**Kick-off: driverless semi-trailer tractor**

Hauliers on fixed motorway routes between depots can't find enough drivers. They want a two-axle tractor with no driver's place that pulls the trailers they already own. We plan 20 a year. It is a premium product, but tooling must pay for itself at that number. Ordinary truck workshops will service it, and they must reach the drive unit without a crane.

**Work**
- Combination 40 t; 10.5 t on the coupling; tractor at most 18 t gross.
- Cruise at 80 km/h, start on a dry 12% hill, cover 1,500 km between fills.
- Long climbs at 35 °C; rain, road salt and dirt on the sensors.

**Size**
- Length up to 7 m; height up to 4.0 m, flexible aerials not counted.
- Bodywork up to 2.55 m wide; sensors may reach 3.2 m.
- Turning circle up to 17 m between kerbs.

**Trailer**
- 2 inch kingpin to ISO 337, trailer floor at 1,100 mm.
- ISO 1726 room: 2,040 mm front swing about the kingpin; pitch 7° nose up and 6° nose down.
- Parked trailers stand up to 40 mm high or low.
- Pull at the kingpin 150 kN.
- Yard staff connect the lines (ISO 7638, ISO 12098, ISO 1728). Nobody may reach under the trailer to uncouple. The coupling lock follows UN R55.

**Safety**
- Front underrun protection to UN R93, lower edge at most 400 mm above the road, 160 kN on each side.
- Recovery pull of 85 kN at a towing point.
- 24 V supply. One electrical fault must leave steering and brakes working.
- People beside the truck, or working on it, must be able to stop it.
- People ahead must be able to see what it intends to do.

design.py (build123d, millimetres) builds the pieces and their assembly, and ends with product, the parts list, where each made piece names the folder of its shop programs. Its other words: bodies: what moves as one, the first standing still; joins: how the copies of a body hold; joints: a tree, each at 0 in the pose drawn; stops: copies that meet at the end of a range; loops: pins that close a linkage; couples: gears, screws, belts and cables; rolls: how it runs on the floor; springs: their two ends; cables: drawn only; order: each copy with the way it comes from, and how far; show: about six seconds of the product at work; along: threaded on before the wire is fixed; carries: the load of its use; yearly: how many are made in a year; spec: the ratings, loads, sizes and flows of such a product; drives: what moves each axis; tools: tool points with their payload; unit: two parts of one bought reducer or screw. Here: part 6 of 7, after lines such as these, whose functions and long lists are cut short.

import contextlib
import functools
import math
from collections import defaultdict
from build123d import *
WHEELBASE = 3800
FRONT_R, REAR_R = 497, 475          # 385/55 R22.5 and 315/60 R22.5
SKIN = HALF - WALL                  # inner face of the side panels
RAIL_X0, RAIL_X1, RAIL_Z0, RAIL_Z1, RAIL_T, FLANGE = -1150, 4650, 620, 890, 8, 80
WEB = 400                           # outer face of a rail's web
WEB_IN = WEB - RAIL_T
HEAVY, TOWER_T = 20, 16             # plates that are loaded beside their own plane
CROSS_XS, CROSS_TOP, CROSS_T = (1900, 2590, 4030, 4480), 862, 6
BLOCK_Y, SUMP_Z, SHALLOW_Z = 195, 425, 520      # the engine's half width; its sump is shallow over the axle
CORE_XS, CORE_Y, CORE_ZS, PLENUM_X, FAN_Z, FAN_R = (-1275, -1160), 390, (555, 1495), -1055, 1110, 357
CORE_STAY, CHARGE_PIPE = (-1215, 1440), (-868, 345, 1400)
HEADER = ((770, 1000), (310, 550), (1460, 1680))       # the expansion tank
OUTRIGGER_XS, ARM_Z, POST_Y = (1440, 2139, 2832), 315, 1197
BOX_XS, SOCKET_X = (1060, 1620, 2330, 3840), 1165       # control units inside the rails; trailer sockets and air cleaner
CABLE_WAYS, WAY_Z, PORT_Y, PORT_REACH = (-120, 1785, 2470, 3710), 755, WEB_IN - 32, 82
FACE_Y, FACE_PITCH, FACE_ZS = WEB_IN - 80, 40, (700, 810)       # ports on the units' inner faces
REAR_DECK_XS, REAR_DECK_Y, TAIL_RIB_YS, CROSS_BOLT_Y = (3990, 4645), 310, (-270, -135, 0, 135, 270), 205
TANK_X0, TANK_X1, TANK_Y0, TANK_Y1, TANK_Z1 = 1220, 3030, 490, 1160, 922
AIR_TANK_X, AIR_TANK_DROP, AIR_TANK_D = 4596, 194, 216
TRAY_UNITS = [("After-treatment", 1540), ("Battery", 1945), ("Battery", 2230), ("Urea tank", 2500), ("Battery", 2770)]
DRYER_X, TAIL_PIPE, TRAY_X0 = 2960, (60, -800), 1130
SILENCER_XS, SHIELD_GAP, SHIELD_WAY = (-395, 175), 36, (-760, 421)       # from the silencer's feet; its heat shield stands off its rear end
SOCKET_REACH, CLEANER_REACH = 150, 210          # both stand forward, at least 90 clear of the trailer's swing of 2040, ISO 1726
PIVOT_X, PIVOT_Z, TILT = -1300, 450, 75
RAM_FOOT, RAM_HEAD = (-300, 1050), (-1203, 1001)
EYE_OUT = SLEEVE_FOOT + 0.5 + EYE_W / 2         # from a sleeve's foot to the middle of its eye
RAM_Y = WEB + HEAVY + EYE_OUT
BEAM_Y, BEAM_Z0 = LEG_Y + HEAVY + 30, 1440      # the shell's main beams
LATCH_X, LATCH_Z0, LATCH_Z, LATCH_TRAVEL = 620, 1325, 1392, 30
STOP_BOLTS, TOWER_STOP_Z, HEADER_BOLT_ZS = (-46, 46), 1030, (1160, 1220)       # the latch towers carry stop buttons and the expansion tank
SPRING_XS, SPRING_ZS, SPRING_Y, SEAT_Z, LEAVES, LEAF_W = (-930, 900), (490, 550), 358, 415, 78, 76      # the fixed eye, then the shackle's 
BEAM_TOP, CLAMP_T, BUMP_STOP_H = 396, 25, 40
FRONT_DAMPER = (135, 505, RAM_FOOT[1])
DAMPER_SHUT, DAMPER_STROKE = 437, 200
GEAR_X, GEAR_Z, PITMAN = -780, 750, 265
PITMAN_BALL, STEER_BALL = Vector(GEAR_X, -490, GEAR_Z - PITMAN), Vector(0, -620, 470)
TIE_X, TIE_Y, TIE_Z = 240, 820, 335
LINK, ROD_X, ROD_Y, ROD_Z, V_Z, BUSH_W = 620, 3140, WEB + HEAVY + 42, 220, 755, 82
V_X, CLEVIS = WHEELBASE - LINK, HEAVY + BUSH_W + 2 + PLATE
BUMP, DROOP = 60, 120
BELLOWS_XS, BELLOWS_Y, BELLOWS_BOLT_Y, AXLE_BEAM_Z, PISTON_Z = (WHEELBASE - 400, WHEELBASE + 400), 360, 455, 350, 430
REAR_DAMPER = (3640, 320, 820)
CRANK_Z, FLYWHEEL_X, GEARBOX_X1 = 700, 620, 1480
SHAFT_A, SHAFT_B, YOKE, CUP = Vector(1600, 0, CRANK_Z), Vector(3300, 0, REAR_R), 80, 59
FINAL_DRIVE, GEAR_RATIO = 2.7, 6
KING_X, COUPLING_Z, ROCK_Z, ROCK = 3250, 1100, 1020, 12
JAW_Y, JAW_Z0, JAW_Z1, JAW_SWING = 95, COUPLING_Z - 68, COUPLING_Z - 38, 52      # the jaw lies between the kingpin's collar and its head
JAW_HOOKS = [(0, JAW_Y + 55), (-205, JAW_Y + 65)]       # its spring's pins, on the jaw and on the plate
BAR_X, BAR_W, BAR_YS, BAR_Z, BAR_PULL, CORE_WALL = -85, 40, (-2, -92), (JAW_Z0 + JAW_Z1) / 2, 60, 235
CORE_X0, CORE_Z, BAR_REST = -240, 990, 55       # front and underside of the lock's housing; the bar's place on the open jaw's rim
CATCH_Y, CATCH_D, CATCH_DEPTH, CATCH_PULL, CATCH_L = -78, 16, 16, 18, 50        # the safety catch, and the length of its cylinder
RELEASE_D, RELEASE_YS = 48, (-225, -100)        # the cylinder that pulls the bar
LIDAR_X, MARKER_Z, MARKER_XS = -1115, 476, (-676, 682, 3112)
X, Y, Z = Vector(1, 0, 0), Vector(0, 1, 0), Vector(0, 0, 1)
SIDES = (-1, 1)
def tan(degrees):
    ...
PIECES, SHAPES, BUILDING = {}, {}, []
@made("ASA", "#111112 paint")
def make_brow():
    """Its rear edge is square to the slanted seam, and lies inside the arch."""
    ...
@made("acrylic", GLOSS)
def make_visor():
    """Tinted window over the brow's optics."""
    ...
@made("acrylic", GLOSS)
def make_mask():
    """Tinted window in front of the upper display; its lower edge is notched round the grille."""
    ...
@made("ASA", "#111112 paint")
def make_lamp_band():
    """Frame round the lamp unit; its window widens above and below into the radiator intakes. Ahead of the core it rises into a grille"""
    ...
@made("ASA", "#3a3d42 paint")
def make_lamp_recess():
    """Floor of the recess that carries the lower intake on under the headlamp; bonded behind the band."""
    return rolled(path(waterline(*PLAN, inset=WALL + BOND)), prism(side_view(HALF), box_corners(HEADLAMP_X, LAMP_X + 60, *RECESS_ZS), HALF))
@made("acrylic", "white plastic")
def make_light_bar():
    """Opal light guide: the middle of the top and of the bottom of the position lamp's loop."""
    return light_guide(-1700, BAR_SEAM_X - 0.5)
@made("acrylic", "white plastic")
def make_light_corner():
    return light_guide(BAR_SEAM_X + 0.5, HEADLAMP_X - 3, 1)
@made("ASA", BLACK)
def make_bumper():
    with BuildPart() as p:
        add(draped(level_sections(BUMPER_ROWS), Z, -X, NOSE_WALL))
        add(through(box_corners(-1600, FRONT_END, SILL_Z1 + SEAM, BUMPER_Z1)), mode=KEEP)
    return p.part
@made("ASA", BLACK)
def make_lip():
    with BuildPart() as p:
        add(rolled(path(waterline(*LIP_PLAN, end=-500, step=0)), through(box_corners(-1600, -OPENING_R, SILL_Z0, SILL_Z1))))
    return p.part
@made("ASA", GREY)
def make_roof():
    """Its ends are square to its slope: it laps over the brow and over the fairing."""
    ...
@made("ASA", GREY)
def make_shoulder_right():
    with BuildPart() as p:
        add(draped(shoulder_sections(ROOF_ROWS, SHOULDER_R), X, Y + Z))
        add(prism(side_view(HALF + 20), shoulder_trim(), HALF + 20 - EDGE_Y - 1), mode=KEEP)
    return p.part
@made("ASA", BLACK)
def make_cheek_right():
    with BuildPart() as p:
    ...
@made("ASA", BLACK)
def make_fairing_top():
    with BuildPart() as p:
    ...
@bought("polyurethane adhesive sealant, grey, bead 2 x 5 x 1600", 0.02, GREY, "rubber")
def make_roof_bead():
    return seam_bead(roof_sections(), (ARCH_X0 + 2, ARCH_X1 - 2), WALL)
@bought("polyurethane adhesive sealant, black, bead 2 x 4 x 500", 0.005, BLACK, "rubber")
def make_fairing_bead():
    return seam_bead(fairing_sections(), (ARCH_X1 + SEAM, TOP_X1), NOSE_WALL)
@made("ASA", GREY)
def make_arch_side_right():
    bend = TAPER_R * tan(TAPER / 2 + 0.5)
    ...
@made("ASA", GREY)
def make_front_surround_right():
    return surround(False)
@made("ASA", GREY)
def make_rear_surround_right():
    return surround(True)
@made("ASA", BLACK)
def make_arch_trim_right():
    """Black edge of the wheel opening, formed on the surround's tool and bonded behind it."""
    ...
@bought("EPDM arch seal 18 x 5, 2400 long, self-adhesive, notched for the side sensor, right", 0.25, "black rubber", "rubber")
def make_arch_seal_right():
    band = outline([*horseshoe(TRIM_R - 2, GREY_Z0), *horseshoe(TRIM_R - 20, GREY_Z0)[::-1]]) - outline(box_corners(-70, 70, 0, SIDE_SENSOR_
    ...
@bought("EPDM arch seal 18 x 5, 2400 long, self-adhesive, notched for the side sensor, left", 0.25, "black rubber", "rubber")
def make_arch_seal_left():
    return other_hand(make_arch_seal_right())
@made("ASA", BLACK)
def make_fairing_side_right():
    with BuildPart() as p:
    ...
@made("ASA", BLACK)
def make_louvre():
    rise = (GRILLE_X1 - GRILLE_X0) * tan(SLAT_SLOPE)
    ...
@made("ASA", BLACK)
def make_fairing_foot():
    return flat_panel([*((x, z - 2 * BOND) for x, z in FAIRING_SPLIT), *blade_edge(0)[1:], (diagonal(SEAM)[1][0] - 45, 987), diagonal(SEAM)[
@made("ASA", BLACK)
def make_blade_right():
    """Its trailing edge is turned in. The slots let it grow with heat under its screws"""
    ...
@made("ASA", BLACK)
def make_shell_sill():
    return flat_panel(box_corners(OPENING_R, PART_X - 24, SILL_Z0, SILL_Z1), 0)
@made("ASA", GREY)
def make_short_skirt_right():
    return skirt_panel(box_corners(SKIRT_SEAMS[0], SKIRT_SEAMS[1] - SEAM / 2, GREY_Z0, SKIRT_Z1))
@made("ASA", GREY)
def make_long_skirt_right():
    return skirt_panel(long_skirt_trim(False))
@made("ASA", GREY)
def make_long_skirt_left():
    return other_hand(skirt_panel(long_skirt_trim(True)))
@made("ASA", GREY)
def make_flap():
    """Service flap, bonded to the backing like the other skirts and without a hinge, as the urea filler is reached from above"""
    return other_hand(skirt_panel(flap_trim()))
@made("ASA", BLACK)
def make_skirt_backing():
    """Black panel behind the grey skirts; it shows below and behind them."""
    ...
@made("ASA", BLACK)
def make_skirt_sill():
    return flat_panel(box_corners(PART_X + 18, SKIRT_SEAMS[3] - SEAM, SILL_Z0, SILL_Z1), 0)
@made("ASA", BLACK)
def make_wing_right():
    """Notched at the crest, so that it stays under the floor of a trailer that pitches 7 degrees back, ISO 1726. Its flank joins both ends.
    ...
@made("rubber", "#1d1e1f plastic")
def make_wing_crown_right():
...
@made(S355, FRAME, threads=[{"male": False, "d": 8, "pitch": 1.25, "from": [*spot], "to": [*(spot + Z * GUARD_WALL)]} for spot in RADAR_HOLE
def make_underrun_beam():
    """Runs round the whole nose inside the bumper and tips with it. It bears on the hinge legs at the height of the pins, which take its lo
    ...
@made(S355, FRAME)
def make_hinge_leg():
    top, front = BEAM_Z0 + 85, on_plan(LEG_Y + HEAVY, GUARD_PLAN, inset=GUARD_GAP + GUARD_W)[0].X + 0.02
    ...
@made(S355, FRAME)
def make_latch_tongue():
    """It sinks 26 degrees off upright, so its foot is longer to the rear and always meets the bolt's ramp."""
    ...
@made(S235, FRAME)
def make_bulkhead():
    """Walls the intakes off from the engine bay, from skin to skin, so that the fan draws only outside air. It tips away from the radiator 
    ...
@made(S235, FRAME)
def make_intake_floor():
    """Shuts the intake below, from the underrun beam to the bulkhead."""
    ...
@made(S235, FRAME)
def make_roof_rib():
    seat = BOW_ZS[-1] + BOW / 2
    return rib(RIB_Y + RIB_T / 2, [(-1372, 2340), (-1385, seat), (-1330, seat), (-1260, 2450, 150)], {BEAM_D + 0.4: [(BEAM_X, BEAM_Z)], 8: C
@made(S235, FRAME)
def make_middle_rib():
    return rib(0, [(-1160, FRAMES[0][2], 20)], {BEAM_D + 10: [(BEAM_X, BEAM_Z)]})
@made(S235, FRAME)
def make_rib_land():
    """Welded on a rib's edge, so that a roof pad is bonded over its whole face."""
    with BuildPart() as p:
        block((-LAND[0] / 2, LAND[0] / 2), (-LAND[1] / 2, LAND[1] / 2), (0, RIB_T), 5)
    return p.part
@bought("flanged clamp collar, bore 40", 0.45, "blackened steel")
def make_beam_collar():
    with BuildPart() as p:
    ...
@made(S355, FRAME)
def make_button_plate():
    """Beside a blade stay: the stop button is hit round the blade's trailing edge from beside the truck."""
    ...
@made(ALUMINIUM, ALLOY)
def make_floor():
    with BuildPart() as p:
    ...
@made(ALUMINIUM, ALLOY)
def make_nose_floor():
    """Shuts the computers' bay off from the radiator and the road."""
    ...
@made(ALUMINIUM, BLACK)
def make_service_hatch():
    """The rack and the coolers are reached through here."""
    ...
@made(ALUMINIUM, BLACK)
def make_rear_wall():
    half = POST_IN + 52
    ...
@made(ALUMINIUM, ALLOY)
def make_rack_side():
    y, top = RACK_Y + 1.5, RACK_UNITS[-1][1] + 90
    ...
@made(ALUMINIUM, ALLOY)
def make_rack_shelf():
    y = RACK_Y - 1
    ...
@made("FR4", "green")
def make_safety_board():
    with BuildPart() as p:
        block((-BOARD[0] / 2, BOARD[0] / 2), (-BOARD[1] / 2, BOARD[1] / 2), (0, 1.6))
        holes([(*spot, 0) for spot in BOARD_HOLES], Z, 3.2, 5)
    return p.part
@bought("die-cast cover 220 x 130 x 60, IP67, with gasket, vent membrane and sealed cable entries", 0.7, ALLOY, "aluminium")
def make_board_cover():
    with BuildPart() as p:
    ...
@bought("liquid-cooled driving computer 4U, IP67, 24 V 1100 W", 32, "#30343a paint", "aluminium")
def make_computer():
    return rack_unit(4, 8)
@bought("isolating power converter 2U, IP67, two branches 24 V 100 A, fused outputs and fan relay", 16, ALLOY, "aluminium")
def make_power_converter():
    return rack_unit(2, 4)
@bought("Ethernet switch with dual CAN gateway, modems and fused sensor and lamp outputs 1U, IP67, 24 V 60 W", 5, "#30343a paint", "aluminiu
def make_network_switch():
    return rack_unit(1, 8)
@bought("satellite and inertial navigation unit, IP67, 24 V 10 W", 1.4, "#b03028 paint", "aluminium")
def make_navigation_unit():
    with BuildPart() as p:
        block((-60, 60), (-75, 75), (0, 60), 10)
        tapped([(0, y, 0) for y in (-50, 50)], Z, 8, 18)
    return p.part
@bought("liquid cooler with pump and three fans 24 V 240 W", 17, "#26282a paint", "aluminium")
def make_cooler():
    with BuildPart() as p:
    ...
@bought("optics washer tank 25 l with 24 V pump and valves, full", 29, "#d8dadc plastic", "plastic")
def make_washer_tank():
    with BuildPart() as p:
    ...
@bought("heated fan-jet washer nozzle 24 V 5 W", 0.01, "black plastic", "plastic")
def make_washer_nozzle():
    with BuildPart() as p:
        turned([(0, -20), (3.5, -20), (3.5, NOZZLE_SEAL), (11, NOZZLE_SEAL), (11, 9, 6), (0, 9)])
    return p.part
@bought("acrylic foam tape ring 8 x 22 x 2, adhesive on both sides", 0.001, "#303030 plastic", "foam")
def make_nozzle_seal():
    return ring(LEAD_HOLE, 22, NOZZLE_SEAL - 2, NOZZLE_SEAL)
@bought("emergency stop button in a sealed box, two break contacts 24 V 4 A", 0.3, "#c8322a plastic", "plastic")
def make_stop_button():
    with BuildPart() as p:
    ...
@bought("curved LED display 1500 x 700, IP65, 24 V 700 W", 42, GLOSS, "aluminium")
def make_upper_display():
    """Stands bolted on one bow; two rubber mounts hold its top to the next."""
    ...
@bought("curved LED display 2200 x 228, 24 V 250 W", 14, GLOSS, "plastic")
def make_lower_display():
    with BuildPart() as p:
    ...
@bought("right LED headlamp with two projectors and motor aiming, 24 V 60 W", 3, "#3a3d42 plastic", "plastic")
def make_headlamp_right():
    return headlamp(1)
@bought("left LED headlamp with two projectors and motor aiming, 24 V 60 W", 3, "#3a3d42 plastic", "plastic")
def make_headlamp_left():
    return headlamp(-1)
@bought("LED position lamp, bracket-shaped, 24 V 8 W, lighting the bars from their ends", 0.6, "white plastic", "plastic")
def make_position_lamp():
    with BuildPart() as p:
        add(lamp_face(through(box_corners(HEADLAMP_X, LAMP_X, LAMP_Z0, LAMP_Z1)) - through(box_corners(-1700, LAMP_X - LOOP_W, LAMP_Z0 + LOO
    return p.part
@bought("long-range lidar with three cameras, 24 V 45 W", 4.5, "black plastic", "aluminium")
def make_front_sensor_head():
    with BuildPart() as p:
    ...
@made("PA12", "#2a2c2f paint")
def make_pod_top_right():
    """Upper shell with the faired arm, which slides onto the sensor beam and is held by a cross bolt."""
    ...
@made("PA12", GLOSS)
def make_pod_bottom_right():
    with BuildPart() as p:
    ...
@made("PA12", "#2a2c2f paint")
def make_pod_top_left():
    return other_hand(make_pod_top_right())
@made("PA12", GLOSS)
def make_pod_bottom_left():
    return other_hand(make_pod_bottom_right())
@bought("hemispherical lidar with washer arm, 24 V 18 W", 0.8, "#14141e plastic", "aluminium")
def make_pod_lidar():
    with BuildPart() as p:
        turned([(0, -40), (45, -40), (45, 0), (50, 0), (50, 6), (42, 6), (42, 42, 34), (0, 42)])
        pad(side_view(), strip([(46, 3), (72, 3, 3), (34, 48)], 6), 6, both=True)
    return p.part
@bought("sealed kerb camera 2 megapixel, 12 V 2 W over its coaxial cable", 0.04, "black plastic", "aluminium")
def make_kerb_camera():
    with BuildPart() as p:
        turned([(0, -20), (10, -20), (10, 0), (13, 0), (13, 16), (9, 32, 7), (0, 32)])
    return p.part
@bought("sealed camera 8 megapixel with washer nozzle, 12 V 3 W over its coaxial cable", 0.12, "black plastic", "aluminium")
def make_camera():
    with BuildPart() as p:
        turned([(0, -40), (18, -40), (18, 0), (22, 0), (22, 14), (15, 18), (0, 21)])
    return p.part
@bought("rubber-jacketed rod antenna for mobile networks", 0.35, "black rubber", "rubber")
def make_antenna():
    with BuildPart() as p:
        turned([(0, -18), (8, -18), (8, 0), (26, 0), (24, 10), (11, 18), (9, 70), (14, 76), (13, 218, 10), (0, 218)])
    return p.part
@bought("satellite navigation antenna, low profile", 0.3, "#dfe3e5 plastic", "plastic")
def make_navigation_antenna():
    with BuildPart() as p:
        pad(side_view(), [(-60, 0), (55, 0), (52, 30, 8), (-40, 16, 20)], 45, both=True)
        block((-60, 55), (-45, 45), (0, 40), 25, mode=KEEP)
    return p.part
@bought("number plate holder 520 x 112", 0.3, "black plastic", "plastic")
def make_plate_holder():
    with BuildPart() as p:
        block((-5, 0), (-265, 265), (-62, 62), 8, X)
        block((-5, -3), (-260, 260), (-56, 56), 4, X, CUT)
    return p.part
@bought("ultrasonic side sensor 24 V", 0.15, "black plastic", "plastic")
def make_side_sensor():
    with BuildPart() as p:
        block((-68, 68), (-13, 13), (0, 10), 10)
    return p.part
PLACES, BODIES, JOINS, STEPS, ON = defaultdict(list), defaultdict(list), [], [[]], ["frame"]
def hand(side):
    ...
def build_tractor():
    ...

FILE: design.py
def copies(name):
    return [spot * SHAPES[name]() for spot in PLACES[name]]


LOCK_SPRING = [[KING_X + BAR_X, y, BAR_Z] for y in (BAR_YS[1], 15 - CORE_WALL)]
JAW_SPRING = [[KING_X + x, y, JAW_Z1 - 12] for x, y in JAW_HOOKS]
build_tractor()

if __name__ == "__main__":
    assembly = Compound(children=[
        *copies("Brow"),  # Brow
        *copies("Visor"),  # Visor
        *copies("Mask"),  # Mask
        *copies("Lamp band"),  # Lamp band
        *copies("Lamp recess"),  # Lamp recess
        *copies("Light bar"),  # Light bar
        *copies("Light corner"),  # Light corner
        *copies("Bumper"),  # Bumper
        *copies("Lip"),  # Lip
        *copies("Roof"),  # Roof
        *copies("Shoulder right"),  # Shoulder right
        *copies("Cheek right"),  # Cheek right
        *copies("Fairing top"),  # Fairing top
        *copies("Roof bead"),  # Roof bead
        *copies("Fairing bead"),  # Fairing bead
        *copies("Arch side right"),  # Arch side right
        *copies("Front surround right"),  # Front surround right
        *copies("Rear surround right"),  # Rear surround right
        *copies("Arch trim right"),  # Arch trim right
        *copies("Arch seal right"),  # Arch seal right
        *copies("Arch seal left"),  # Arch seal left
        *copies("Fairing side right"),  # Fairing side right
        *copies("Louvre"),  # Louvre
        *copies("Fairing foot"),  # Fairing foot
        *copies("Blade right"),  # Blade right
        *copies("Shell sill"),  # Shell sill
        *copies("Short skirt right"),  # Short skirt right
        *copies("Long skirt right"),  # Long skirt right
        *copies("Long skirt left"),  # Long skirt left
        *copies("Flap"),  # Flap
        *copies("Skirt backing"),  # Skirt backing
        *copies("Skirt sill"),  # Skirt sill
        *copies("Wing right"),  # Wing right
        *copies("Wing crown right"),  # Wing crown right
        *copies("Wheel cover"),  # Wheel cover
        *copies("Cover sill"),  # Cover sill
        *copies("Sill strip"),  # Sill strip
        *copies("Tail border"),  # Tail border
        *copies("Tail sill"),  # Tail sill
        *copies("Wheel disc"),  # Wheel disc
        *copies("Shoulder left"),  # Shoulder left
        *copies("Cheek left"),  # Cheek left
        *copies("Arch side left"),  # Arch side left
        *copies("Front surround left"),  # Front surround left
        *copies("Rear surround left"),  # Rear surround left
        *copies("Arch trim left"),  # Arch trim left
        *copies("Fairing side left"),  # Fairing side left
        *copies("Blade left"),  # Blade left
        *copies("Short skirt left"),  # Short skirt left
        *copies("Wing left"),  # Wing left
        *copies("Wing crown left"),  # Wing crown left
        *copies("Clinch nut"),  # Clinch nut
        *copies("Pod screw"),  # Pod screw
        *copies("Standoff"),  # Standoff
        *copies("Board screw"),  # Board screw
        *copies("Large washer"),  # Large washer
        *copies("Grommet"),  # Grommet
        *copies("Bonding pad"),  # Bonding pad
        *copies("Roof pad"),  # Roof pad
        *copies("Grease nipple"),  # Grease nipple
        *copies("Cover stud"),  # Cover stud
        *copies("Shoulder screw"),  # Shoulder screw
        *copies("Engine mount"),  # Engine mount
        *copies("Radiator mount"),  # Radiator mount
        *copies("Bump stop"),  # Bump stop
        *copies("Isolator"),  # Isolator
        *copies("Front tube"),  # Front tube
        *copies("Tie tube"),  # Tie tube
        *copies("Nose tube"),  # Nose tube
        *copies("Outrigger leg"),  # Outrigger leg
        *copies("Outrigger arm"),  # Outrigger arm
        *copies("Outrigger tie"),  # Outrigger tie
        *copies("Cover post"),  # Cover post
        *copies("Short rail"),  # Short rail
        *copies("Deck rib"),  # Deck rib
        *copies("Tail rib"),  # Tail rib
        *copies("Skirt post"),  # Skirt post
        *copies("Wing stay"),  # Wing stay
        *copies("Front wing prop"),  # Front wing prop
        *copies("Rear wing prop"),  # Rear wing prop
        *copies("Lamp arm"),  # Lamp arm
        *copies("Main beam"),  # Main beam
        *copies("Cross tube"),  # Cross tube
        *copies("Front cross tube"),  # Front cross tube
        *copies("Front post"),  # Front post
        *copies("Middle post"),  # Middle post
        *copies("Arch post"),  # Arch post
        *copies("Rear post"),  # Rear post
        *copies("Side rail"),  # Side rail
        *copies("Panel stay"),  # Panel stay
        *copies("Blade stay"),  # Blade stay
        *copies("End plate"),  # End plate
        *copies("Sensor beam"),  # Sensor beam
        *copies("Crush sleeve"),  # Crush sleeve
        *copies("Rail right"),  # Rail right
        *copies("Rail left"),  # Rail left
        *copies("Crossmember"),  # Crossmember
        *copies("Cross plate"),  # Cross plate
        *copies("Engine bracket"),  # Engine bracket
        *copies("Latch tower"),  # Latch tower
        *copies("Air spring bracket"),  # Air spring bracket
        *copies("Saddle angle"),  # Saddle angle
        *copies("Saddle plate"),  # Saddle plate
        *copies("Hinge plate"),  # Hinge plate
        *copies("Hinge lug right"),  # Hinge lug right
        *copies("Hinge lug left"),  # Hinge lug left
        *copies("Hinge pin"),  # Hinge pin
        *copies("Hinge boss"),  # Hinge boss
        *copies("Hinge bush"),  # Hinge bush
        *copies("Pivot sleeve"),  # Pivot sleeve
        *copies("Ram bracket"),  # Ram bracket
        *copies("Damper plate"),  # Damper plate
        *copies("Spring hanger"),  # Spring hanger
        *copies("Tie plate"),  # Tie plate
        *copies("Link plate"),  # Link plate
        *copies("Link cheek"),  # Link cheek
        *copies("Radiator stay"),  # Radiator stay
        *copies("Rod hanger"),  # Rod hanger
        *copies("Hanger cheek"),  # Hanger cheek
        *copies("Hanger web"),  # Hanger web
        *copies("Fork wall"),  # Fork wall
        *copies("Front fork cheek"),  # Front fork cheek
        *copies("Rear fork cheek"),  # Rear fork cheek
        *copies("Spring clamp"),  # Spring clamp
        *copies("Stay foot"),  # Stay foot
        *copies("Outrigger gusset"),  # Outrigger gusset
        *copies("Lamp plate"),  # Lamp plate
        *copies("Pan strap"),  # Pan strap
        *copies("Belly pan"),  # Belly pan
        *copies("Deck plate"),  # Deck plate
        *copies("Rear deck"),  # Rear deck
        *copies("Deck clamp"),  # Deck clamp
        *copies("Equipment tray"),  # Equipment tray
        *copies("Heat shield"),  # Heat shield
        *copies("Tail plate"),  # Tail plate
        *copies("Tail cover"),  # Tail cover
        *copies("Axle beam"),  # Axle beam
        *copies("Knuckle left"),  # Knuckle left
        *copies("Knuckle right"),  # Knuckle right
        *copies("Kingpin"),  # Kingpin
        *copies("Thrust bearing"),  # Thrust bearing
        *copies("Drag link"),  # Drag link
        *copies("Tie rod"),  # Tie rod
        *copies("Ball pin"),  # Ball pin
        *copies("Ball pin nut"),  # Ball pin nut
        *copies("Steering gear"),  # Steering gear
        *copies("Pitman arm"),  # Pitman arm
        *copies("Leaf spring"),  # Leaf spring
        *copies("Spring pin"),  # Spring pin
        *copies("Hub"),  # Hub
        *copies("Rear hub"),  # Rear hub
        *copies("Inner wheel bearing"),  # Inner wheel bearing
        *copies("Outer wheel bearing"),  # Outer wheel bearing
        *copies("Rear inner bearing"),  # Rear inner bearing
        *copies("Rear outer bearing"),  # Rear outer bearing
        *copies("Hub seal"),  # Hub seal
        *copies("Rear hub seal"),  # Rear hub seal
        *copies("Spindle nut"),  # Spindle nut
        *copies("Rear spindle nut"),  # Rear spindle nut
        *copies("Tab washer"),  # Tab washer
        *copies("Rear tab washer"),  # Rear tab washer
        *copies("Hub cap"),  # Hub cap
        *copies("Disc catch"),  # Disc catch
        *copies("Front caliper"),  # Front caliper
        *copies("Rear caliper"),  # Rear caliper
        *copies("Front rim"),  # Front rim
        *copies("Rear rim"),  # Rear rim
        *copies("Front tyre"),  # Front tyre
        *copies("Rear tyre"),  # Rear tyre
        *copies("Wheel nut"),  # Wheel nut
        *copies("Axle housing"),  # Axle housing
        *copies("Differential"),  # Differential
        *copies("Pinion"),  # Pinion
        *copies("Half shaft"),  # Half shaft
        *copies("Lower link"),  # Lower link
        *copies("V-link"),  # V-link
        *copies("Air spring top"),  # Air spring top
        *copies("Air bellows"),  # Air bellows
        *copies("Air spring piston"),  # Air spring piston
        *copies("Damper body"),  # Damper body
        *copies("Damper rod"),  # Damper rod
        *copies("Ram barrel"),  # Ram barrel
        *copies("Ram rod"),  # Ram rod
        *copies("Latch body"),  # Latch body
        *copies("Latch bolt"),  # Latch bolt
        *copies("Engine"),  # Engine
        *copies("Crankshaft"),  # Crankshaft
        *copies("Clutch"),  # Clutch
        *copies("Gearbox"),  # Gearbox
        *copies("Input shaft"),  # Input shaft
        *copies("Output shaft"),  # Output shaft
        *copies("Flange yoke"),  # Flange yoke
        *copies("Joint cross"),  # Joint cross
        *copies("Shaft tube"),  # Shaft tube
        *copies("Slip yoke"),  # Slip yoke
        *copies("Radiator"),  # Radiator
        *copies("Radiator seal"),  # Radiator seal
        *copies("Expansion tank"),  # Expansion tank
        *copies("Coupling plate"),  # Coupling plate
        *copies("Pedestal"),  # Pedestal
        *copies("Coupling jaw"),  # Coupling jaw
        *copies("Lock bar"),  # Lock bar
        *copies("Release cylinder"),  # Release cylinder
        *copies("Handle catch"),  # Handle catch
        *copies("Catch cylinder"),  # Catch cylinder
        *copies("Lock spring"),  # Lock spring
        *copies("Jaw spring"),  # Jaw spring
        *copies("Fuel tank"),  # Fuel tank
        *copies("Tank strap"),  # Tank strap
        *copies("Strap liner"),  # Strap liner
        *copies("Tank cushion"),  # Tank cushion
        *copies("Air tank"),  # Air tank
        *copies("After-treatment"),  # After-treatment
        *copies("Battery"),  # Battery
        *copies("Urea tank"),  # Urea tank
        *copies("Air dryer"),  # Air dryer
        *copies("Brake controller"),  # Brake controller
        *copies("Brake modulator"),  # Brake modulator
        *copies("Height valve"),  # Height valve
        *copies("Power box"),  # Power box
        *copies("Tilt pump"),  # Tilt pump
        *copies("Trailer sockets"),  # Trailer sockets
        *copies("Air cleaner"),  # Air cleaner
        *copies("Radar"),  # Radar
        *copies("Rear lamp"),  # Rear lamp
        *copies("Marker lamp"),  # Marker lamp
        *copies("Nose bow"),  # Nose bow
        *copies("Lip bow"),  # Lip bow
        *copies("Underrun beam"),  # Underrun beam
        *copies("Hinge leg"),  # Hinge leg
        *copies("Latch tongue"),  # Latch tongue
        *copies("Bulkhead"),  # Bulkhead
        *copies("Intake floor"),  # Intake floor
        *copies("Roof rib"),  # Roof rib
        *copies("Middle rib"),  # Middle rib
        *copies("Rib land"),  # Rib land
        *copies("Beam collar"),  # Beam collar
        *copies("Button plate"),  # Button plate
        *copies("Floor"),  # Floor
        *copies("Nose floor"),  # Nose floor
        *copies("Service hatch"),  # Service hatch
        *copies("Rear wall"),  # Rear wall
        *copies("Rack side"),  # Rack side
        *copies("Rack shelf"),  # Rack shelf
        *copies("Safety board"),  # Safety board
        *copies("Board cover"),  # Board cover
        *copies("Computer"),  # Computer
        *copies("Power converter"),  # Power converter
        *copies("Network switch"),  # Network switch
        *copies("Navigation unit"),  # Navigation unit
        *copies("Cooler"),  # Cooler
        *copies("Washer tank"),  # Washer tank
        *copies("Washer nozzle"),  # Washer nozzle
        *copies("Nozzle seal"),  # Nozzle seal
        *copies("Stop button"),  # Stop button
        *copies("Upper display"),  # Upper display
        *copies("Lower display"),  # Lower display
        *copies("Headlamp right"),  # Headlamp right
        *copies("Headlamp left"),  # Headlamp left
        *copies("Position lamp"),  # Position lamp
        *copies("Front sensor head"),  # Front sensor head
        *copies("Pod top right"),  # Pod top right
        *copies("Pod bottom right"),  # Pod bottom right
        *copies("Pod top left"),  # Pod top left
        *copies("Pod bottom left"),  # Pod bottom left
        *copies("Pod lidar"),  # Pod lidar
        *copies("Kerb camera"),  # Kerb camera
        *copies("Camera"),  # Camera
        *copies("Antenna"),  # Antenna
        *copies("Navigation antenna"),  # Navigation antenna
        *copies("Plate holder"),  # Plate holder
        *copies("Side sensor"),  # Side sensor
        *copies("Bolt M6x12"),  # Bolt M6x12
        *copies("Bolt M8x12"),  # Bolt M8x12
        *copies("Bolt M8x16"),  # Bolt M8x16
        *copies("Bolt M8x25"),  # Bolt M8x25
        *copies("Bolt M8x50"),  # Bolt M8x50
        *copies("Bolt M8x70"),  # Bolt M8x70
        *copies("Bolt M8x80"),  # Bolt M8x80
        *copies("Bolt M8x100"),  # Bolt M8x100
        *copies("Bolt M12x20"),  # Bolt M12x20
        *copies("Bolt M12x25"),  # Bolt M12x25
        *copies("Bolt M12x30"),  # Bolt M12x30
        *copies("Bolt M12x40"),  # Bolt M12x40
        *copies("Bolt M12x80"),  # Bolt M12x80
        *copies("Bolt M14x30"),  # Bolt M14x30
        *copies("Bolt M16x30"),  # Bolt M16x30
        *copies("Bolt M16x40"),  # Bolt M16x40
        *copies("Bolt M16x45"),  # Bolt M16x45
        *copies("Bolt M16x50"),  # Bolt M16x50
        *copies("Bolt M16x55"),  # Bolt M16x55
        *copies("Bolt M16x60"),  # Bolt M16x60
        *copies("Bolt M16x65"),  # Bolt M16x65
        *copies("Bolt M16x80"),  # Bolt M16x80
        *copies("Bolt M16x90"),  # Bolt M16x90
        *copies("Bolt M16x100"),  # Bolt M16x100
        *copies("Bolt M20x40"),  # Bolt M20x40
        *copies("Bolt M20x55"),  # Bolt M20x55
        *copies("Bolt M20x100"),  # Bolt M20x100
        *copies("Bolt M20x110"),  # Bolt M20x110
        *copies("Bolt M20x120"),  # Bolt M20x120
        *copies("Bolt M20x130"),  # Bolt M20x130
        *copies("Fit bolt M20x55"),  # Fit bolt M20x55
        *copies("Fit bolt M20x70"),  # Fit bolt M20x70
        *copies("Fit bolt M20x135"),  # Fit bolt M20x135
        *copies("Fit bolt M20x140"),  # Fit bolt M20x140
        *copies("Fit bolt M20x145"),  # Fit bolt M20x145
        *copies("Nut M8"),  # Nut M8
        *copies("Nut M12"),  # Nut M12
        *copies("Nut M16"),  # Nut M16
        *copies("Nut M20"),  # Nut M20
    ])


# ================================================================ how it moves
def hinge(name, on, moves, spot, axis, reach=None, kind="hinge", **words):
    return {"name": name, "type": kind, "on": on, "moves": moves, "at": [*Vector(spot)], "axis": [*axis], **({"range": reach} if reach else {}), **words}


def slide(*args, **words):
    return hinge(*args, kind="slide", **words)


def loop(a, b, spot, axis, **words):
    return {"between": [a, b], "at": [*Vector(spot)], "axis": [*axis], **words}


def drive(joint, by, rated, peak, speed, **words):
    return {"joint": joint, "by": by, "rated": rated, "peak": peak, "speed": speed, **words}


SHAFT_WAY = (SHAFT_B - SHAFT_A).normalized()
SHAFT_UP = SHAFT_WAY.cross(Y)
RIDE = [-math.degrees(math.asin(BUMP / LINK)), math.degrees(math.asin(DROOP / LINK))]
SPRING_EYE = Vector(SPRING_XS[0], 0, SPRING_ZS[0])


def front_travel():
    """Degrees about the springs' fixed eyes: up 62 to the bump stops, down 80 to the dampers' rebound stops."""
    foot, head = (Vector(FRONT_DAMPER[0], 0, z) - SPRING_EYE for z in FRONT_DAMPER[1:])
    opened = math.acos((foot.length ** 2 + head.length ** 2 - (DAMPER_SHUT + DAMPER_STROKE) ** 2) / (2 * foot.length * head.length))
    return [math.degrees(math.asin((RAIL_Z0 - BUMP_STOP_H - SEAT_Z - LEAVES - CLAMP_T) / SPRING_XS[0])), math.degrees(opened) - foot.get_angle(head)]


UNLATCHED = {f"{hand(side)} latch": LATCH_TRAVEL for side in SIDES}
JOINTS = [
    hinge("tilt", "frame", "shell", (PIVOT_X, 0, PIVOT_Z), -Y, [0, TILT], after=UNLATCHED),
    hinge("steering", "frame", "pitman arm", (GEAR_X, PITMAN_BALL.Y, GEAR_Z), Y, [-35.3, 41.7]),       # 45 degrees at the inner wheel
    hinge("drag link", "pitman arm", "drag link", PITMAN_BALL, (STEER_BALL - PITMAN_BALL).normalized(), kind="ball"),
    hinge("front springs", "frame", "front axle", SPRING_EYE - Y * SPRING_Y, Y, front_travel(), flexes="Leaf spring-1"),
    *(hinge(f"{hand(side)} kingpin", "front axle", f"{hand(side)} knuckle", kingpin_frame(side).origin, kingpin_frame(side).z_dir) for side in SIDES),
    hinge("tie rod", "left knuckle", "tie rod", (TIE_X, -TIE_Y, TIE_Z), Y, kind="ball"),
    hinge("ride height", "frame", "lower link", (ROD_X, -ROD_Y, ROD_Z), Y, RIDE),
    hinge("V-link", "frame", "V-link", (V_X, 0, V_Z), Y),
    hinge("rear axle", "lower link", "rear axle", (ROD_X + LINK, -ROD_Y, ROD_Z), Y),
    hinge("differential", "rear axle", "differential", AXLE, -Y),
    hinge("pinion", "rear axle", "pinion", SHAFT_B, X),
    hinge("crankshaft", "frame", "crankshaft", (FLYWHEEL_X, 0, CRANK_Z), X),
    hinge("input shaft", "frame", "input shaft", (FLYWHEEL_X + 100, 0, CRANK_Z), X),
    hinge("output shaft", "frame", "output shaft", SHAFT_A, X),
    hinge("front cross", "output shaft", "front cross", SHAFT_A, Y),
    hinge("shaft tube", "front cross", "shaft tube", SHAFT_A, SHAFT_UP),
    slide("slip spline", "shaft tube", "slip yoke", SHAFT_B, SHAFT_WAY),
    hinge("rear cross", "slip yoke", "rear cross", SHAFT_B, SHAFT_UP),
    # The trailer yaws about its own kingpin in the jaw, so yaw is no joint of the tractor.
    # The range is the plate's own. A trailer that pitches back presses the wings' soft crowns down; all that is rigid clears its 7 degrees, ISO 1726.
    hinge("coupling pitch", "frame", "coupling", (KING_X, 0, ROCK_Z), Y, [-ROCK, ROCK], holds_by=["Pedestal-1", "Coupling plate-1"]),
    slide("handle catch", "coupling", "handle catch", (KING_X + CORE_X0, CATCH_Y, BAR_Z), -X, [0, CATCH_PULL]),
    slide("lock bar", "coupling", "lock bar", LOCK_SPRING[0], -Y, [0, BAR_PULL], after={"handle catch": CATCH_PULL}),
    hinge("jaw", "coupling", "jaw", (KING_X, JAW_Y, JAW_Z0), Z, [0, JAW_SWING], after={"handle catch": CATCH_PULL, "lock bar": BAR_PULL}),
]
LOOPS = [
    loop("drag link", "left knuckle", STEER_BALL, Z, type="ball"),
    loop("tie rod", "right knuckle", (TIE_X, TIE_Y, TIE_Z), Z, type="ball"),
    loop("lower link", "rear axle", (ROD_X + LINK, ROD_Y, ROD_Z), Y),
    loop("V-link", "rear axle", (WHEELBASE, 0, V_Z), Y),
    *(loop("rear cross", "pinion", SHAFT_B + Y * side * CUP, Y) for side in SIDES),
]
DRIVES = [
    # Listed in fifth gear, 20 km/h: 1850 Nm is 350 kW at 1800 rpm. Top gear, 1:1, gives 90 km/h at 1360 rpm.
    # The low gears are limited to the shaft's 17 kNm. The brakes act at the wheels
    drive("output shaft", ["Engine-1", "Crankshaft-1"], 1850 * GEAR_RATIO, 2500 * GEAR_RATIO, 1800 * 6 / GEAR_RATIO, brake=True),
    drive("tilt", ["Ram barrel-1", "Ram rod-1"], 12000, 16000, 1, brake=True),      # at 200 bar two rams pull 23 kN each on a lever of 349 at the least; their valves hold the shell
    drive("steering", ["Steering gear-1", "Pitman arm-1"], 5000, 7000, 25),
    drive("ride height", ["Air spring top-1", "Air spring piston-1"], 74000, 105000, 2, brake=True),       # four springs of 30 kN on rods of 620
    drive("lock bar", ["Release cylinder-1", "Lock bar-1"], 1000, 1500, 200),       # at 8 and at 12 bar; springs shut bar and catch
    drive("handle catch", ["Catch cylinder-1", "Handle catch-1"], 230, 345, 100),
]
for k, side in enumerate(SIDES, 1):
    name = hand(side)
    foot, head = (Vector(x, side * RAM_Y, z) for x, z in (RAM_FOOT, RAM_HEAD))
    JOINTS += [
        hinge(f"front {name} wheel", f"{name} knuckle", f"front {name} wheel", hub_frame(side, True).origin, -Y),
        hinge(f"rear {name} wheel", "rear axle", f"rear {name} wheel", hub_frame(side, False).origin, -Y),
        slide(f"{name} latch", "frame", f"{name} latch", (LATCH_X, side * BEAM_Y, LATCH_Z), Y * side, [0, LATCH_TRAVEL]),
        hinge(f"{name} ram", "frame", f"{name} ram", foot, Y),
        slide(f"{name} ram rod", f"{name} ram", f"{name} ram rod", head, (head - foot).normalized()),
    ]
    LOOPS.append(loop(f"{name} ram rod", "shell", head, Y))
    for end, (x, *zs), y in (("front", FRONT_DAMPER, RAM_Y), ("rear", REAR_DAMPER, WEB + EYE_OUT)):
        body, (low, high) = f"{end} {name} damper", (Vector(x, side * y, z) for z in zs)
        JOINTS += [hinge(body, f"{end} axle", body, low, Y), slide(f"{body} rod", body, f"{body} rod", high, Z)]
        LOOPS.append(loop(f"{body} rod", "frame", high, Y))
    DRIVES.append(drive(f"{name} latch", [f"Latch body-{k}", f"Latch bolt-{k}"], 2000, 4000, 50))

# ================================================================ cables, pipes and hoses
# They are clipped to the rails and tubes every 300; clips and plug bodies are not drawn
CABLES = []
RED, LOOM, DATA, AIR, HOSE = "#b02820 plastic", "black rubber", "#2050a0 plastic", "#2f7f9f plastic", "#303030 plastic"
LANE_Z, INBOARD = 654, 300       # runs lie low in the rails, or just inside their flanges


def cable(d, finish, *corners, side=1, bend=4):
    """Straight runs between corners, with bends of so many diameters' radius. A name puts the corners after it on that body."""
    body, spots = "frame", []
    for corner in corners:
        if isinstance(corner, str):
            body = corner
        else:
            x, y, z = corner
            spots.append((body, Vector(x, side * y, z)))
    ways = [(b - a).normalized() for (_, a), (_, b) in zip(spots, spots[1:])]
    points = [(*spots[0], ways[0])]
    for (body, spot), before, after in zip(spots[1:], ways, ways[1:]):
        reach = bend * d * tan(before.get_angle(after) / 2)
        points += [(body, spot - before * reach, before), (body, spot + after * reach, after)] if reach > 0.1 else [(body, spot, after)]
    CABLES.append({"d": d, "finish": finish, "through": [[body, [*spot], [*way]] for body, spot, way in (*points, (*spots[-1], ways[-1]))]})


def port(k, end, z, run=0, y=PORT_Y):
    """At a plug of the k-th unit in the rail, front (-1) or rear (1), or so far ahead of it."""
    return BOX_XS[k] + end * (PORT_REACH + run), y, z


def face_port(k, column, row, run=0):
    """At a port on the inner face of the k-th unit, or so far inboard of it."""
    return BOX_XS[k] + column * FACE_PITCH, FACE_Y - run, FACE_ZS[row]


def low_run(d, finish, a, za, b, zb, side, y=350):
    """From unit to unit along the bottom of a rail."""
    cable(d, finish, port(a, 1, za), port(a, 1, za, 25), port(a, 1, LANE_Z, 100, y), port(b, -1, LANE_Z, 125, y), port(b, -1, zb, 25), port(b, -1, zb), side=side)


def through_shield(dy):
    """From the urea tank, over the batteries, to the silencer."""
    y, z = SHIELD_WAY[0] + dy, ARM_Z + 4 + SHIELD_WAY[1]
    return (TRAY_UNITS[3][1] - 120, y, z), (TRAY_UNITS[0][1] + SILENCER_XS[1], y, z)


def wire_chassis():
    pole, ways = ARM_Z + 246, CABLE_WAYS
    first, second, third = (x for name, x in TRAY_UNITS if name == "Battery")
    for x, z in ((first, 741), (second, 769)):
        cable(12, RED, (x - 80, 585, pole), (x - 80, 585, z), (ways[1], 490, z), (ways[1], PORT_Y, z), port(1, 1, z), side=-1)
    cable(8, RED, (third - 80, 585, pole), (third - 80, 585, 750), (third - 80, 480, 750), (ways[2], 480, 750), (ways[2], PORT_Y, 750), port(2, 1, 750), side=-1)
    cable(6, RED, port(1, 1, 700), port(1, 1, 700, 20), (1800, 330, 680), (ways[2] - 50, 330, 680), (ways[2] + 6, 330, 737), (ways[2] + 6, 490, 737), (third - 80, 490, 737),
          (third - 80, 585, 700), (third - 80, 585, pole), side=-1)       # from the charger
    for x in (first, second, third):
        cable(18 if x == first else 12, LOOM, (x + 80, 585, pole), (x + 80, 585, 660), (x + 10, 490, 660), (x + 10, WEB, 660), side=-1, bend=3)
    # starter and engine earth
    cable(18, RED, (first - 80, 585, pole), (first - 80, 585, WAY_Z), (ways[1] + 14, 490, WAY_Z), (ways[1] + 14, 296, WAY_Z), (1560, 296, WAY_Z), (1300, 296, 690),
          (280, 296, 690), (280, BLOCK_Y, 690), side=-1, bend=3)
    cable(18, LOOM, (230, BLOCK_Y, 720), (230, WEB_IN, 720), side=-1)
    # urea pump and exhaust sensors, fuel sender
    for side, y, z in zip(SIDES, (535, TANK_Y0), (745, 780)):
        cable(6, LOOM, port(2, 1, z), port(2, 1, z, 10), (ways[2] - 12, PORT_Y, 748), (ways[2] - 12, y, 748), side=side, bend=3)
    cable(6, LOOM, *through_shield(10))
    across_at = port(1, -1, 0, 60)[0]
    cable(17, RED, port(1, -1, 810, y=-PORT_Y), (across_at, -PORT_Y, 810), (across_at, INBOARD, 835), (1200, INBOARD, 800), (-715, INBOARD, 800), (-715, 245, 900), (-715, 245, 975), bend=3.3)
    # from the drive contactor to the tilt pump
    cable(10, RED, face_port(1, 0, 1), face_port(1, 0, 1, 40), (BOX_XS[1], 0, 850), (across_at + 40, -INBOARD + 30, 815), (1200, -INBOARD, 769), (ways[0], -INBOARD, 769),
          (ways[0], -WEB - 70, 769), (-400, -WEB - 70, 732), (GEAR_X + 250, -WEB - 70, 732), side=-1)
    # The stop buttons on the latch towers; their loops go on through the shell harnesses. The left lead leaves ahead of its tower, and passes low under the exhaust.
    for side in SIDES:
        y, end = WEB + TOWER_T + 25, face_port(1, 1, 1)
        x = LATCH_X + side * 105
        over = [(1300, INBOARD - 15, 872), (end[0], INBOARD - 15, 872), (end[0], 60 - FACE_Y, 872)] if side > 0 else \
            [(x, INBOARD + 10, 815), (1000, INBOARD + 10, 815), (1300, INBOARD - 15, 872), (end[0], FACE_Y - 60, 872)]
        cable(5, LOOM, (LATCH_X + side * 32, y, TOWER_STOP_Z), (x, y, TOWER_STOP_Z), (x, y, 905), (x, INBOARD, 905), *over,
              (end[0], -side * (FACE_Y - 60), end[2]), (end[0], -side * FACE_Y, end[2]), side=side)
    for z in (741, 769):
        cable(10, RED, port(1, -1, z), port(1, -1, z, 20), port(1, -1, z, 80, INBOARD), (ways[0], INBOARD, z), (ways[0], WEB + 82, z), (GEAR_X + 285, WEB + 82, z), side=-1)
    cable(10, LOOM, port(1, 1, 810, y=-PORT_Y), (1770, -PORT_Y, 810), (1770, PORT_Y, 810), port(1, 1, 810))
    for side in SIDES:
        cable(10, LOOM, port(0, 1, 750), (1300, PORT_Y, 730), port(1, -1, 741, 30), port(1, -1, 741), side=side)
        low_run(10, LOOM, 1, 700, 2, 700, side)
        low_run(10, LOOM, 2, 700, 3, 700, side)
        cable(8, LOOM, port(3, 1, 700), port(3, 1, 700, 15), port(3, 1, LANE_Z, 70, 350), (4330, 350, LANE_Z), (4400, 280, LANE_Z), (4400, 280, 580), (4400, 680, 580),
              (4400, 680, 780), (4630, 680, 780), side=side)
        cable(4, LOOM, port(2, 1, 810), (2470, PORT_Y, 810), (2470, PORT_Y, 765), (2470, 450, 765), (2470, 450, 830), (3080, 450, 830),
              (3080, 600, 780), (MARKER_XS[2], 1150, MARKER_Z), (MARKER_XS[2], SKIN, MARKER_Z), side=side)
    cable(6, LOOM, port(3, 1, 700), port(3, 1, 700, 15), port(3, 1, 640, 70, 335), (4540, 335, 640), (4700, 0, 707), (4794, 0, 707))
    cable(8, LOOM, port(0, -1, 750), port(0, -1, 750, 50), port(0, -1, 750, 50, 275), port(0, -1, 940, 50, 275), port(0, -1, 940, 50, 120), side=-1)
    # from the drive contactor to the gearbox's controller, and on to the engine's; the lead above carries only CAN
    cable(8, RED, face_port(1, -1, 1), face_port(1, -1, 1, 35), (1420, 285, 830), (1180, 285, 830), (1180, 285, 965), (1180, 95, 965), (1130, 95, 965), side=-1)
    cable(8, LOOM, (900, 120, 940), (900, 350, 940), (-240, 350, 1060), (-240, 225, 1060))
    cable(10, LOOM, port(0, 1, 810), (1215, PORT_Y, 810), (1215, 270, 810), (1215, 270, 1000), (SOCKET_X - SOCKET_REACH, 270, 1060), (SOCKET_X - SOCKET_REACH, 270, 1150), side=-1)
    cable(6, LOOM, port(2, 1, 810), (2450, PORT_Y, 810), (2450, 270, 810), (2450, 270, 878), (2850, 100, 878), (KING_X - 120, 100, 860), (KING_X - 120, 100, 930),
          "coupling", (KING_X - 120, 100, 990), side=-1)


def pipe_air():
    ways, tank_z, tank_y = CABLE_WAYS, CROSS_TOP - CROSS_T - AIR_TANK_DROP, CROSS_BOLT_Y
    head, tail = (sum(CROSS_XS[:2]) / 2 + end * 610 for end in SIDES)
    rear_tank, inlet = RAIL_Z0 - AIR_TANK_DROP + AIR_TANK_D / 2, DRYER_X - 38
    # Compressor to dryer, and on to the three tanks. The hot delivery line is a braided PTFE hose, then steel pipe that cools under the rail, apart from the looms.
    cable(12, "stainless steel", (260, 240, 1050), (700, 240, 1050), (850, 260, 980), (1190, 260, 980), (1320, 200, 660), (1520, 345, 540), (2950, 345, 540), (2950, 150, 720),
          (2950, -270, 720), (inlet, -270, 410), (inlet, -720, 410))
    cable(10, AIR, (inlet, -720, 380), (inlet, -tank_y, 380), (inlet, -tank_y, tank_z), (tail, -tank_y, tank_z))
    cable(10, AIR, (inlet, -720, 395), (inlet, -240, 395), (inlet, -240, 770), (inlet, tank_y, 770), (inlet, tank_y, tank_z), (tail, tank_y, tank_z))       # over the propeller shaft
    cable(10, AIR, (inlet, 720, 350), (inlet, 310, 350), (3000, 310, 640), (4400, 310, 640), (AIR_TANK_X, 200, 640), (AIR_TANK_X, 200, rear_tank), side=-1)
    # tanks to the front, rear and trailer modulators, the height valve and the gear shift
    cable(10, AIR, (head, tank_y, tank_z), (1560, tank_y, tank_z), (1400, INBOARD, 715), (1220, PORT_Y, 700), port(0, 1, 700))
    cable(10, AIR, (tail, tank_y, tank_z), (2910, tank_y, tank_z), (3000, 332, LANE_Z), (3560, 332, LANE_Z), (3700, FACE_Y - 60, 700), face_port(3, -1, 0, 60),
          face_port(3, -1, 0), side=-1)
    cable(10, AIR, (tail, tank_y, tank_z), (2910, tank_y, tank_z), (2910, 340, 730), (2490, 340, 730), port(2, 1, 750, 25), port(2, 1, 750))
    cable(10, AIR, port(3, 1, 755), port(3, 1, 755, 25), (4030, 270, 740), (AIR_TANK_X, 200, 740), (AIR_TANK_X, 200, rear_tank))
    cable(10, AIR, face_port(3, 1, 0), face_port(3, 1, 0, 60), (AIR_TANK_X, FACE_Y - 60, 700), (AIR_TANK_X, FACE_Y - 60, rear_tank), side=-1)       # to the parking valve
    cable(8, AIR, (head, tank_y, tank_z), (1560, tank_y, tank_z), (1500, 255, 850), (1200, 255, 850), (1200, 255, 950), (1200, 60, 950), (1130, 60, 950), side=-1)
    for z, x, y in ((750, 1740, 245), (810, 1715, 295)):        # the trailer's supply and control lines
        cable(10, AIR, port(2, -1, z), port(2, -1, z, 25), (2100, 335, z), (1900, 335, 825), (x, 335, 845), (x, -y, 868), (1215, -y, 868), (1215, -y, 1000),
              (SOCKET_X - SOCKET_REACH, -y, 1060), (SOCKET_X - SOCKET_REACH, -y, 1150))
    for side in SIDES:
        name, y = hand(side), side * INBOARD
        start = [port(0, -1, 700), port(0, -1, 700, 20), port(0, -1, 715, 90, INBOARD)] if side > 0 else \
            [port(0, -1, 750), port(0, -1, 750, 45), port(0, -1, 750, 45, 262), port(0, -1, 420, 0, 262), port(0, -1, 420, 0, -280), port(0, -1, 715, 0, -280), (750, y, 715)]
        cable(10, HOSE, *start, (ways[0] + 14, y, 715), (ways[0] + 14, side * 370, 750), (ways[0] + 14, side * 520, 750), (0, side * 600, 820), (0, side * 790, 820),
              f"{name} knuckle", (134, side * 817, 800), (134, side * 817, 674))
    # Each rear wheel has a port and a hose for its service chamber, and another for its parking spring chamber.
    chamber_x, chamber_z = WHEELBASE + 175, REAR_R + 64
    for x, z, column, y, chamber_y in ((ways[3] - 10, 750, -1, 500, 552), (ways[3] + 8, 780, 1, 450, 450)):
        to_chamber = [(x, y, WAY_Z), (x, y, 850), (chamber_x, y, 850), "rear axle", (chamber_x, y, 670), (chamber_x, chamber_y, 590), (chamber_x, chamber_y, chamber_z)]
        cable(10, HOSE, port(3, -1, z), (x, PORT_Y, z), *to_chamber, side=-1, bend=3.5)
        start = [(u, -v, w) for u, v, w in (face_port(3, column, 1), face_port(3, column, 1, 50))]
        cable(10, HOSE, *start, (x, -150, 875), (x, 230, 875), (x, 350, WAY_Z), *to_chamber, bend=3.5)
    # Each air spring has its own outlet on the valve block.
    front, rear, y = *BELLOWS_XS, 305
    down = lambda side: [(3580, side * y, 860), (3580, side * y, 670), (front, side * y, 670), (front, side * y, RAIL_Z0)]
    cable(6, AIR, port(3, -1, 810), port(3, -1, 810, 30), port(3, -1, 860, 30, y), *down(1))
    cable(6, AIR, face_port(3, -1, 1), face_port(3, -1, 1, 40), (3660, 200, 890), (3660, -200, 890), *down(-1))
    cable(6, AIR, port(3, 1, 810), port(3, 1, 810, 40), (4060, y, 720), (rear, y, 720), (rear, y, RAIL_Z0))
    cable(6, AIR, face_port(3, 1, 0), face_port(3, 1, 0, 40), (4050, 200, 720), (4050, -200, 720), (rear, -y, 720), (rear, -y, RAIL_Z0))
    # to the coupling's two cylinders, through the saddle plate
    catch_x = KING_X + CORE_X0 - CATCH_L / 2
    cable(6, AIR, face_port(3, 0, 1), face_port(3, 0, 1, 50), (3740, 240, 860), (KING_X + BAR_X, 0, 860), "coupling", (KING_X + BAR_X, 0, RELEASE_Z), (KING_X + BAR_X, RELEASE_YS[1], RELEASE_Z))
    cable(6, AIR, face_port(3, 1, 1), face_port(3, 1, 1, 70), (3740, 220, 850), (KING_X - 160, CATCH_Y, 850), (KING_X - 160, CATCH_Y, 940), "coupling", (catch_x, CATCH_Y, 960),
          (catch_x, CATCH_Y, BAR_Z - 27))


def pipe_oil():
    """The tilt hoses lie low, under the rams' sweep. The latches hang on the raising line: they open at 30 bar, before the rams lift.
    While the shell is lowered that line is vented, and the tongues push the bolts aside and are caught."""
    for side in SIDES:
        y, lines = side * RAM_Y, []
        for x, z, end, top in ((GEAR_X + 30, 845, -380, 1015), (GEAR_X + 60, 833, -420, 1013)):       # raise and lower
            over = [(-835, 412, z), (-835, 412, z + 68), (-885, 330, z + 68), (-885, -330, z + 68), (-835, -412, z + 68), (-700, y, z)]
            lines.append([(x, RAM_Y, 795), (x, RAM_Y, z), *(over if side < 0 else []), (-500, y, z)])
            cable(8, HOSE, *lines[-1], (end, y, z), f"{hand(side)} ram", (end, y, top), bend=3.5)
        cable(8, HOSE, *lines[0], (-250, y, 880), (-100, side * 545, 950), (300, side * 545, 1100), (LATCH_X - 130, side * (BEAM_Y + 100), 1250), (LATCH_X, side * (BEAM_Y + 100), 1250),
              (LATCH_X, side * (BEAM_Y + 100), LATCH_Z - 30), bend=3.5)
    for x in (-745, -715):      # steering pump to gear, and back
        cable(14, HOSE, (x, -255, 925), (x, -430, 925), (x, -455, 810), bend=3)

def pipe_engine():
    for dx in (0, -25):         # fuel, and its return
        cable(10, HOSE, (TANK_X0, 700, 500 + dx), (1100 + dx, 700, 500 + dx), (1100 + dx, 280, 500 + dx), (1000, 290, 620), (720, 300, 620), (200 + dx, 300, 680), (200 + dx, BLOCK_Y, 680))
    cable(50, HOSE, (PLENUM_X, 250, 1460), (-930, 250, 1460), (-640, 215, 1400), (-520, 144, 1380), bend=3)       # coolant
    cable(50, HOSE, (PLENUM_X, -125, 600), (-780, -125, 600))
    # The expansion tank fills the water pump's inlet; a thin hose vents the radiator's top into it.
    (x, _), (y, _), (z, _) = HEADER
    cable(20, HOSE, (x + 50, y + 25, z), (x + 50, y + 25, 1385), (-480, 295, 1200), (-480, 295, 840), (-480, BLOCK_Y, 840), bend=3)
    cable(8, HOSE, (PLENUM_X, y + 20, 1475), (-700, y + 20, 1480), (x, y + 20, z + 60))
    cable(4, LOOM, (x + 90, y + 25, z), (x + 90, y + 25, 1365), (-200, 320, 1190), (-200, 320, 1100), (-200, 225, 1100))       # its level switch
    # air: cleaner, turbocharger, charge cooler, intake manifold; then exhaust and urea
    cable(100, HOSE, (SOCKET_X - CLEANER_REACH - 159, 150, 1225), (600, 150, 1225))
    for side in SIDES:
        cable(80, HOSE, (CHARGE_PIPE[0] - 48, *CHARGE_PIPE[1:]), (PLENUM_X, *CHARGE_PIPE[1:]), side=side)
    cable(90, "stainless steel", (50, -280, 1090), (760, -280, 1090), (900, -640, 770), (TRAY_UNITS[0][1] + SILENCER_XS[0], -640, 770), bend=3.6)
    cable(8, HOSE, *through_shield(-10))
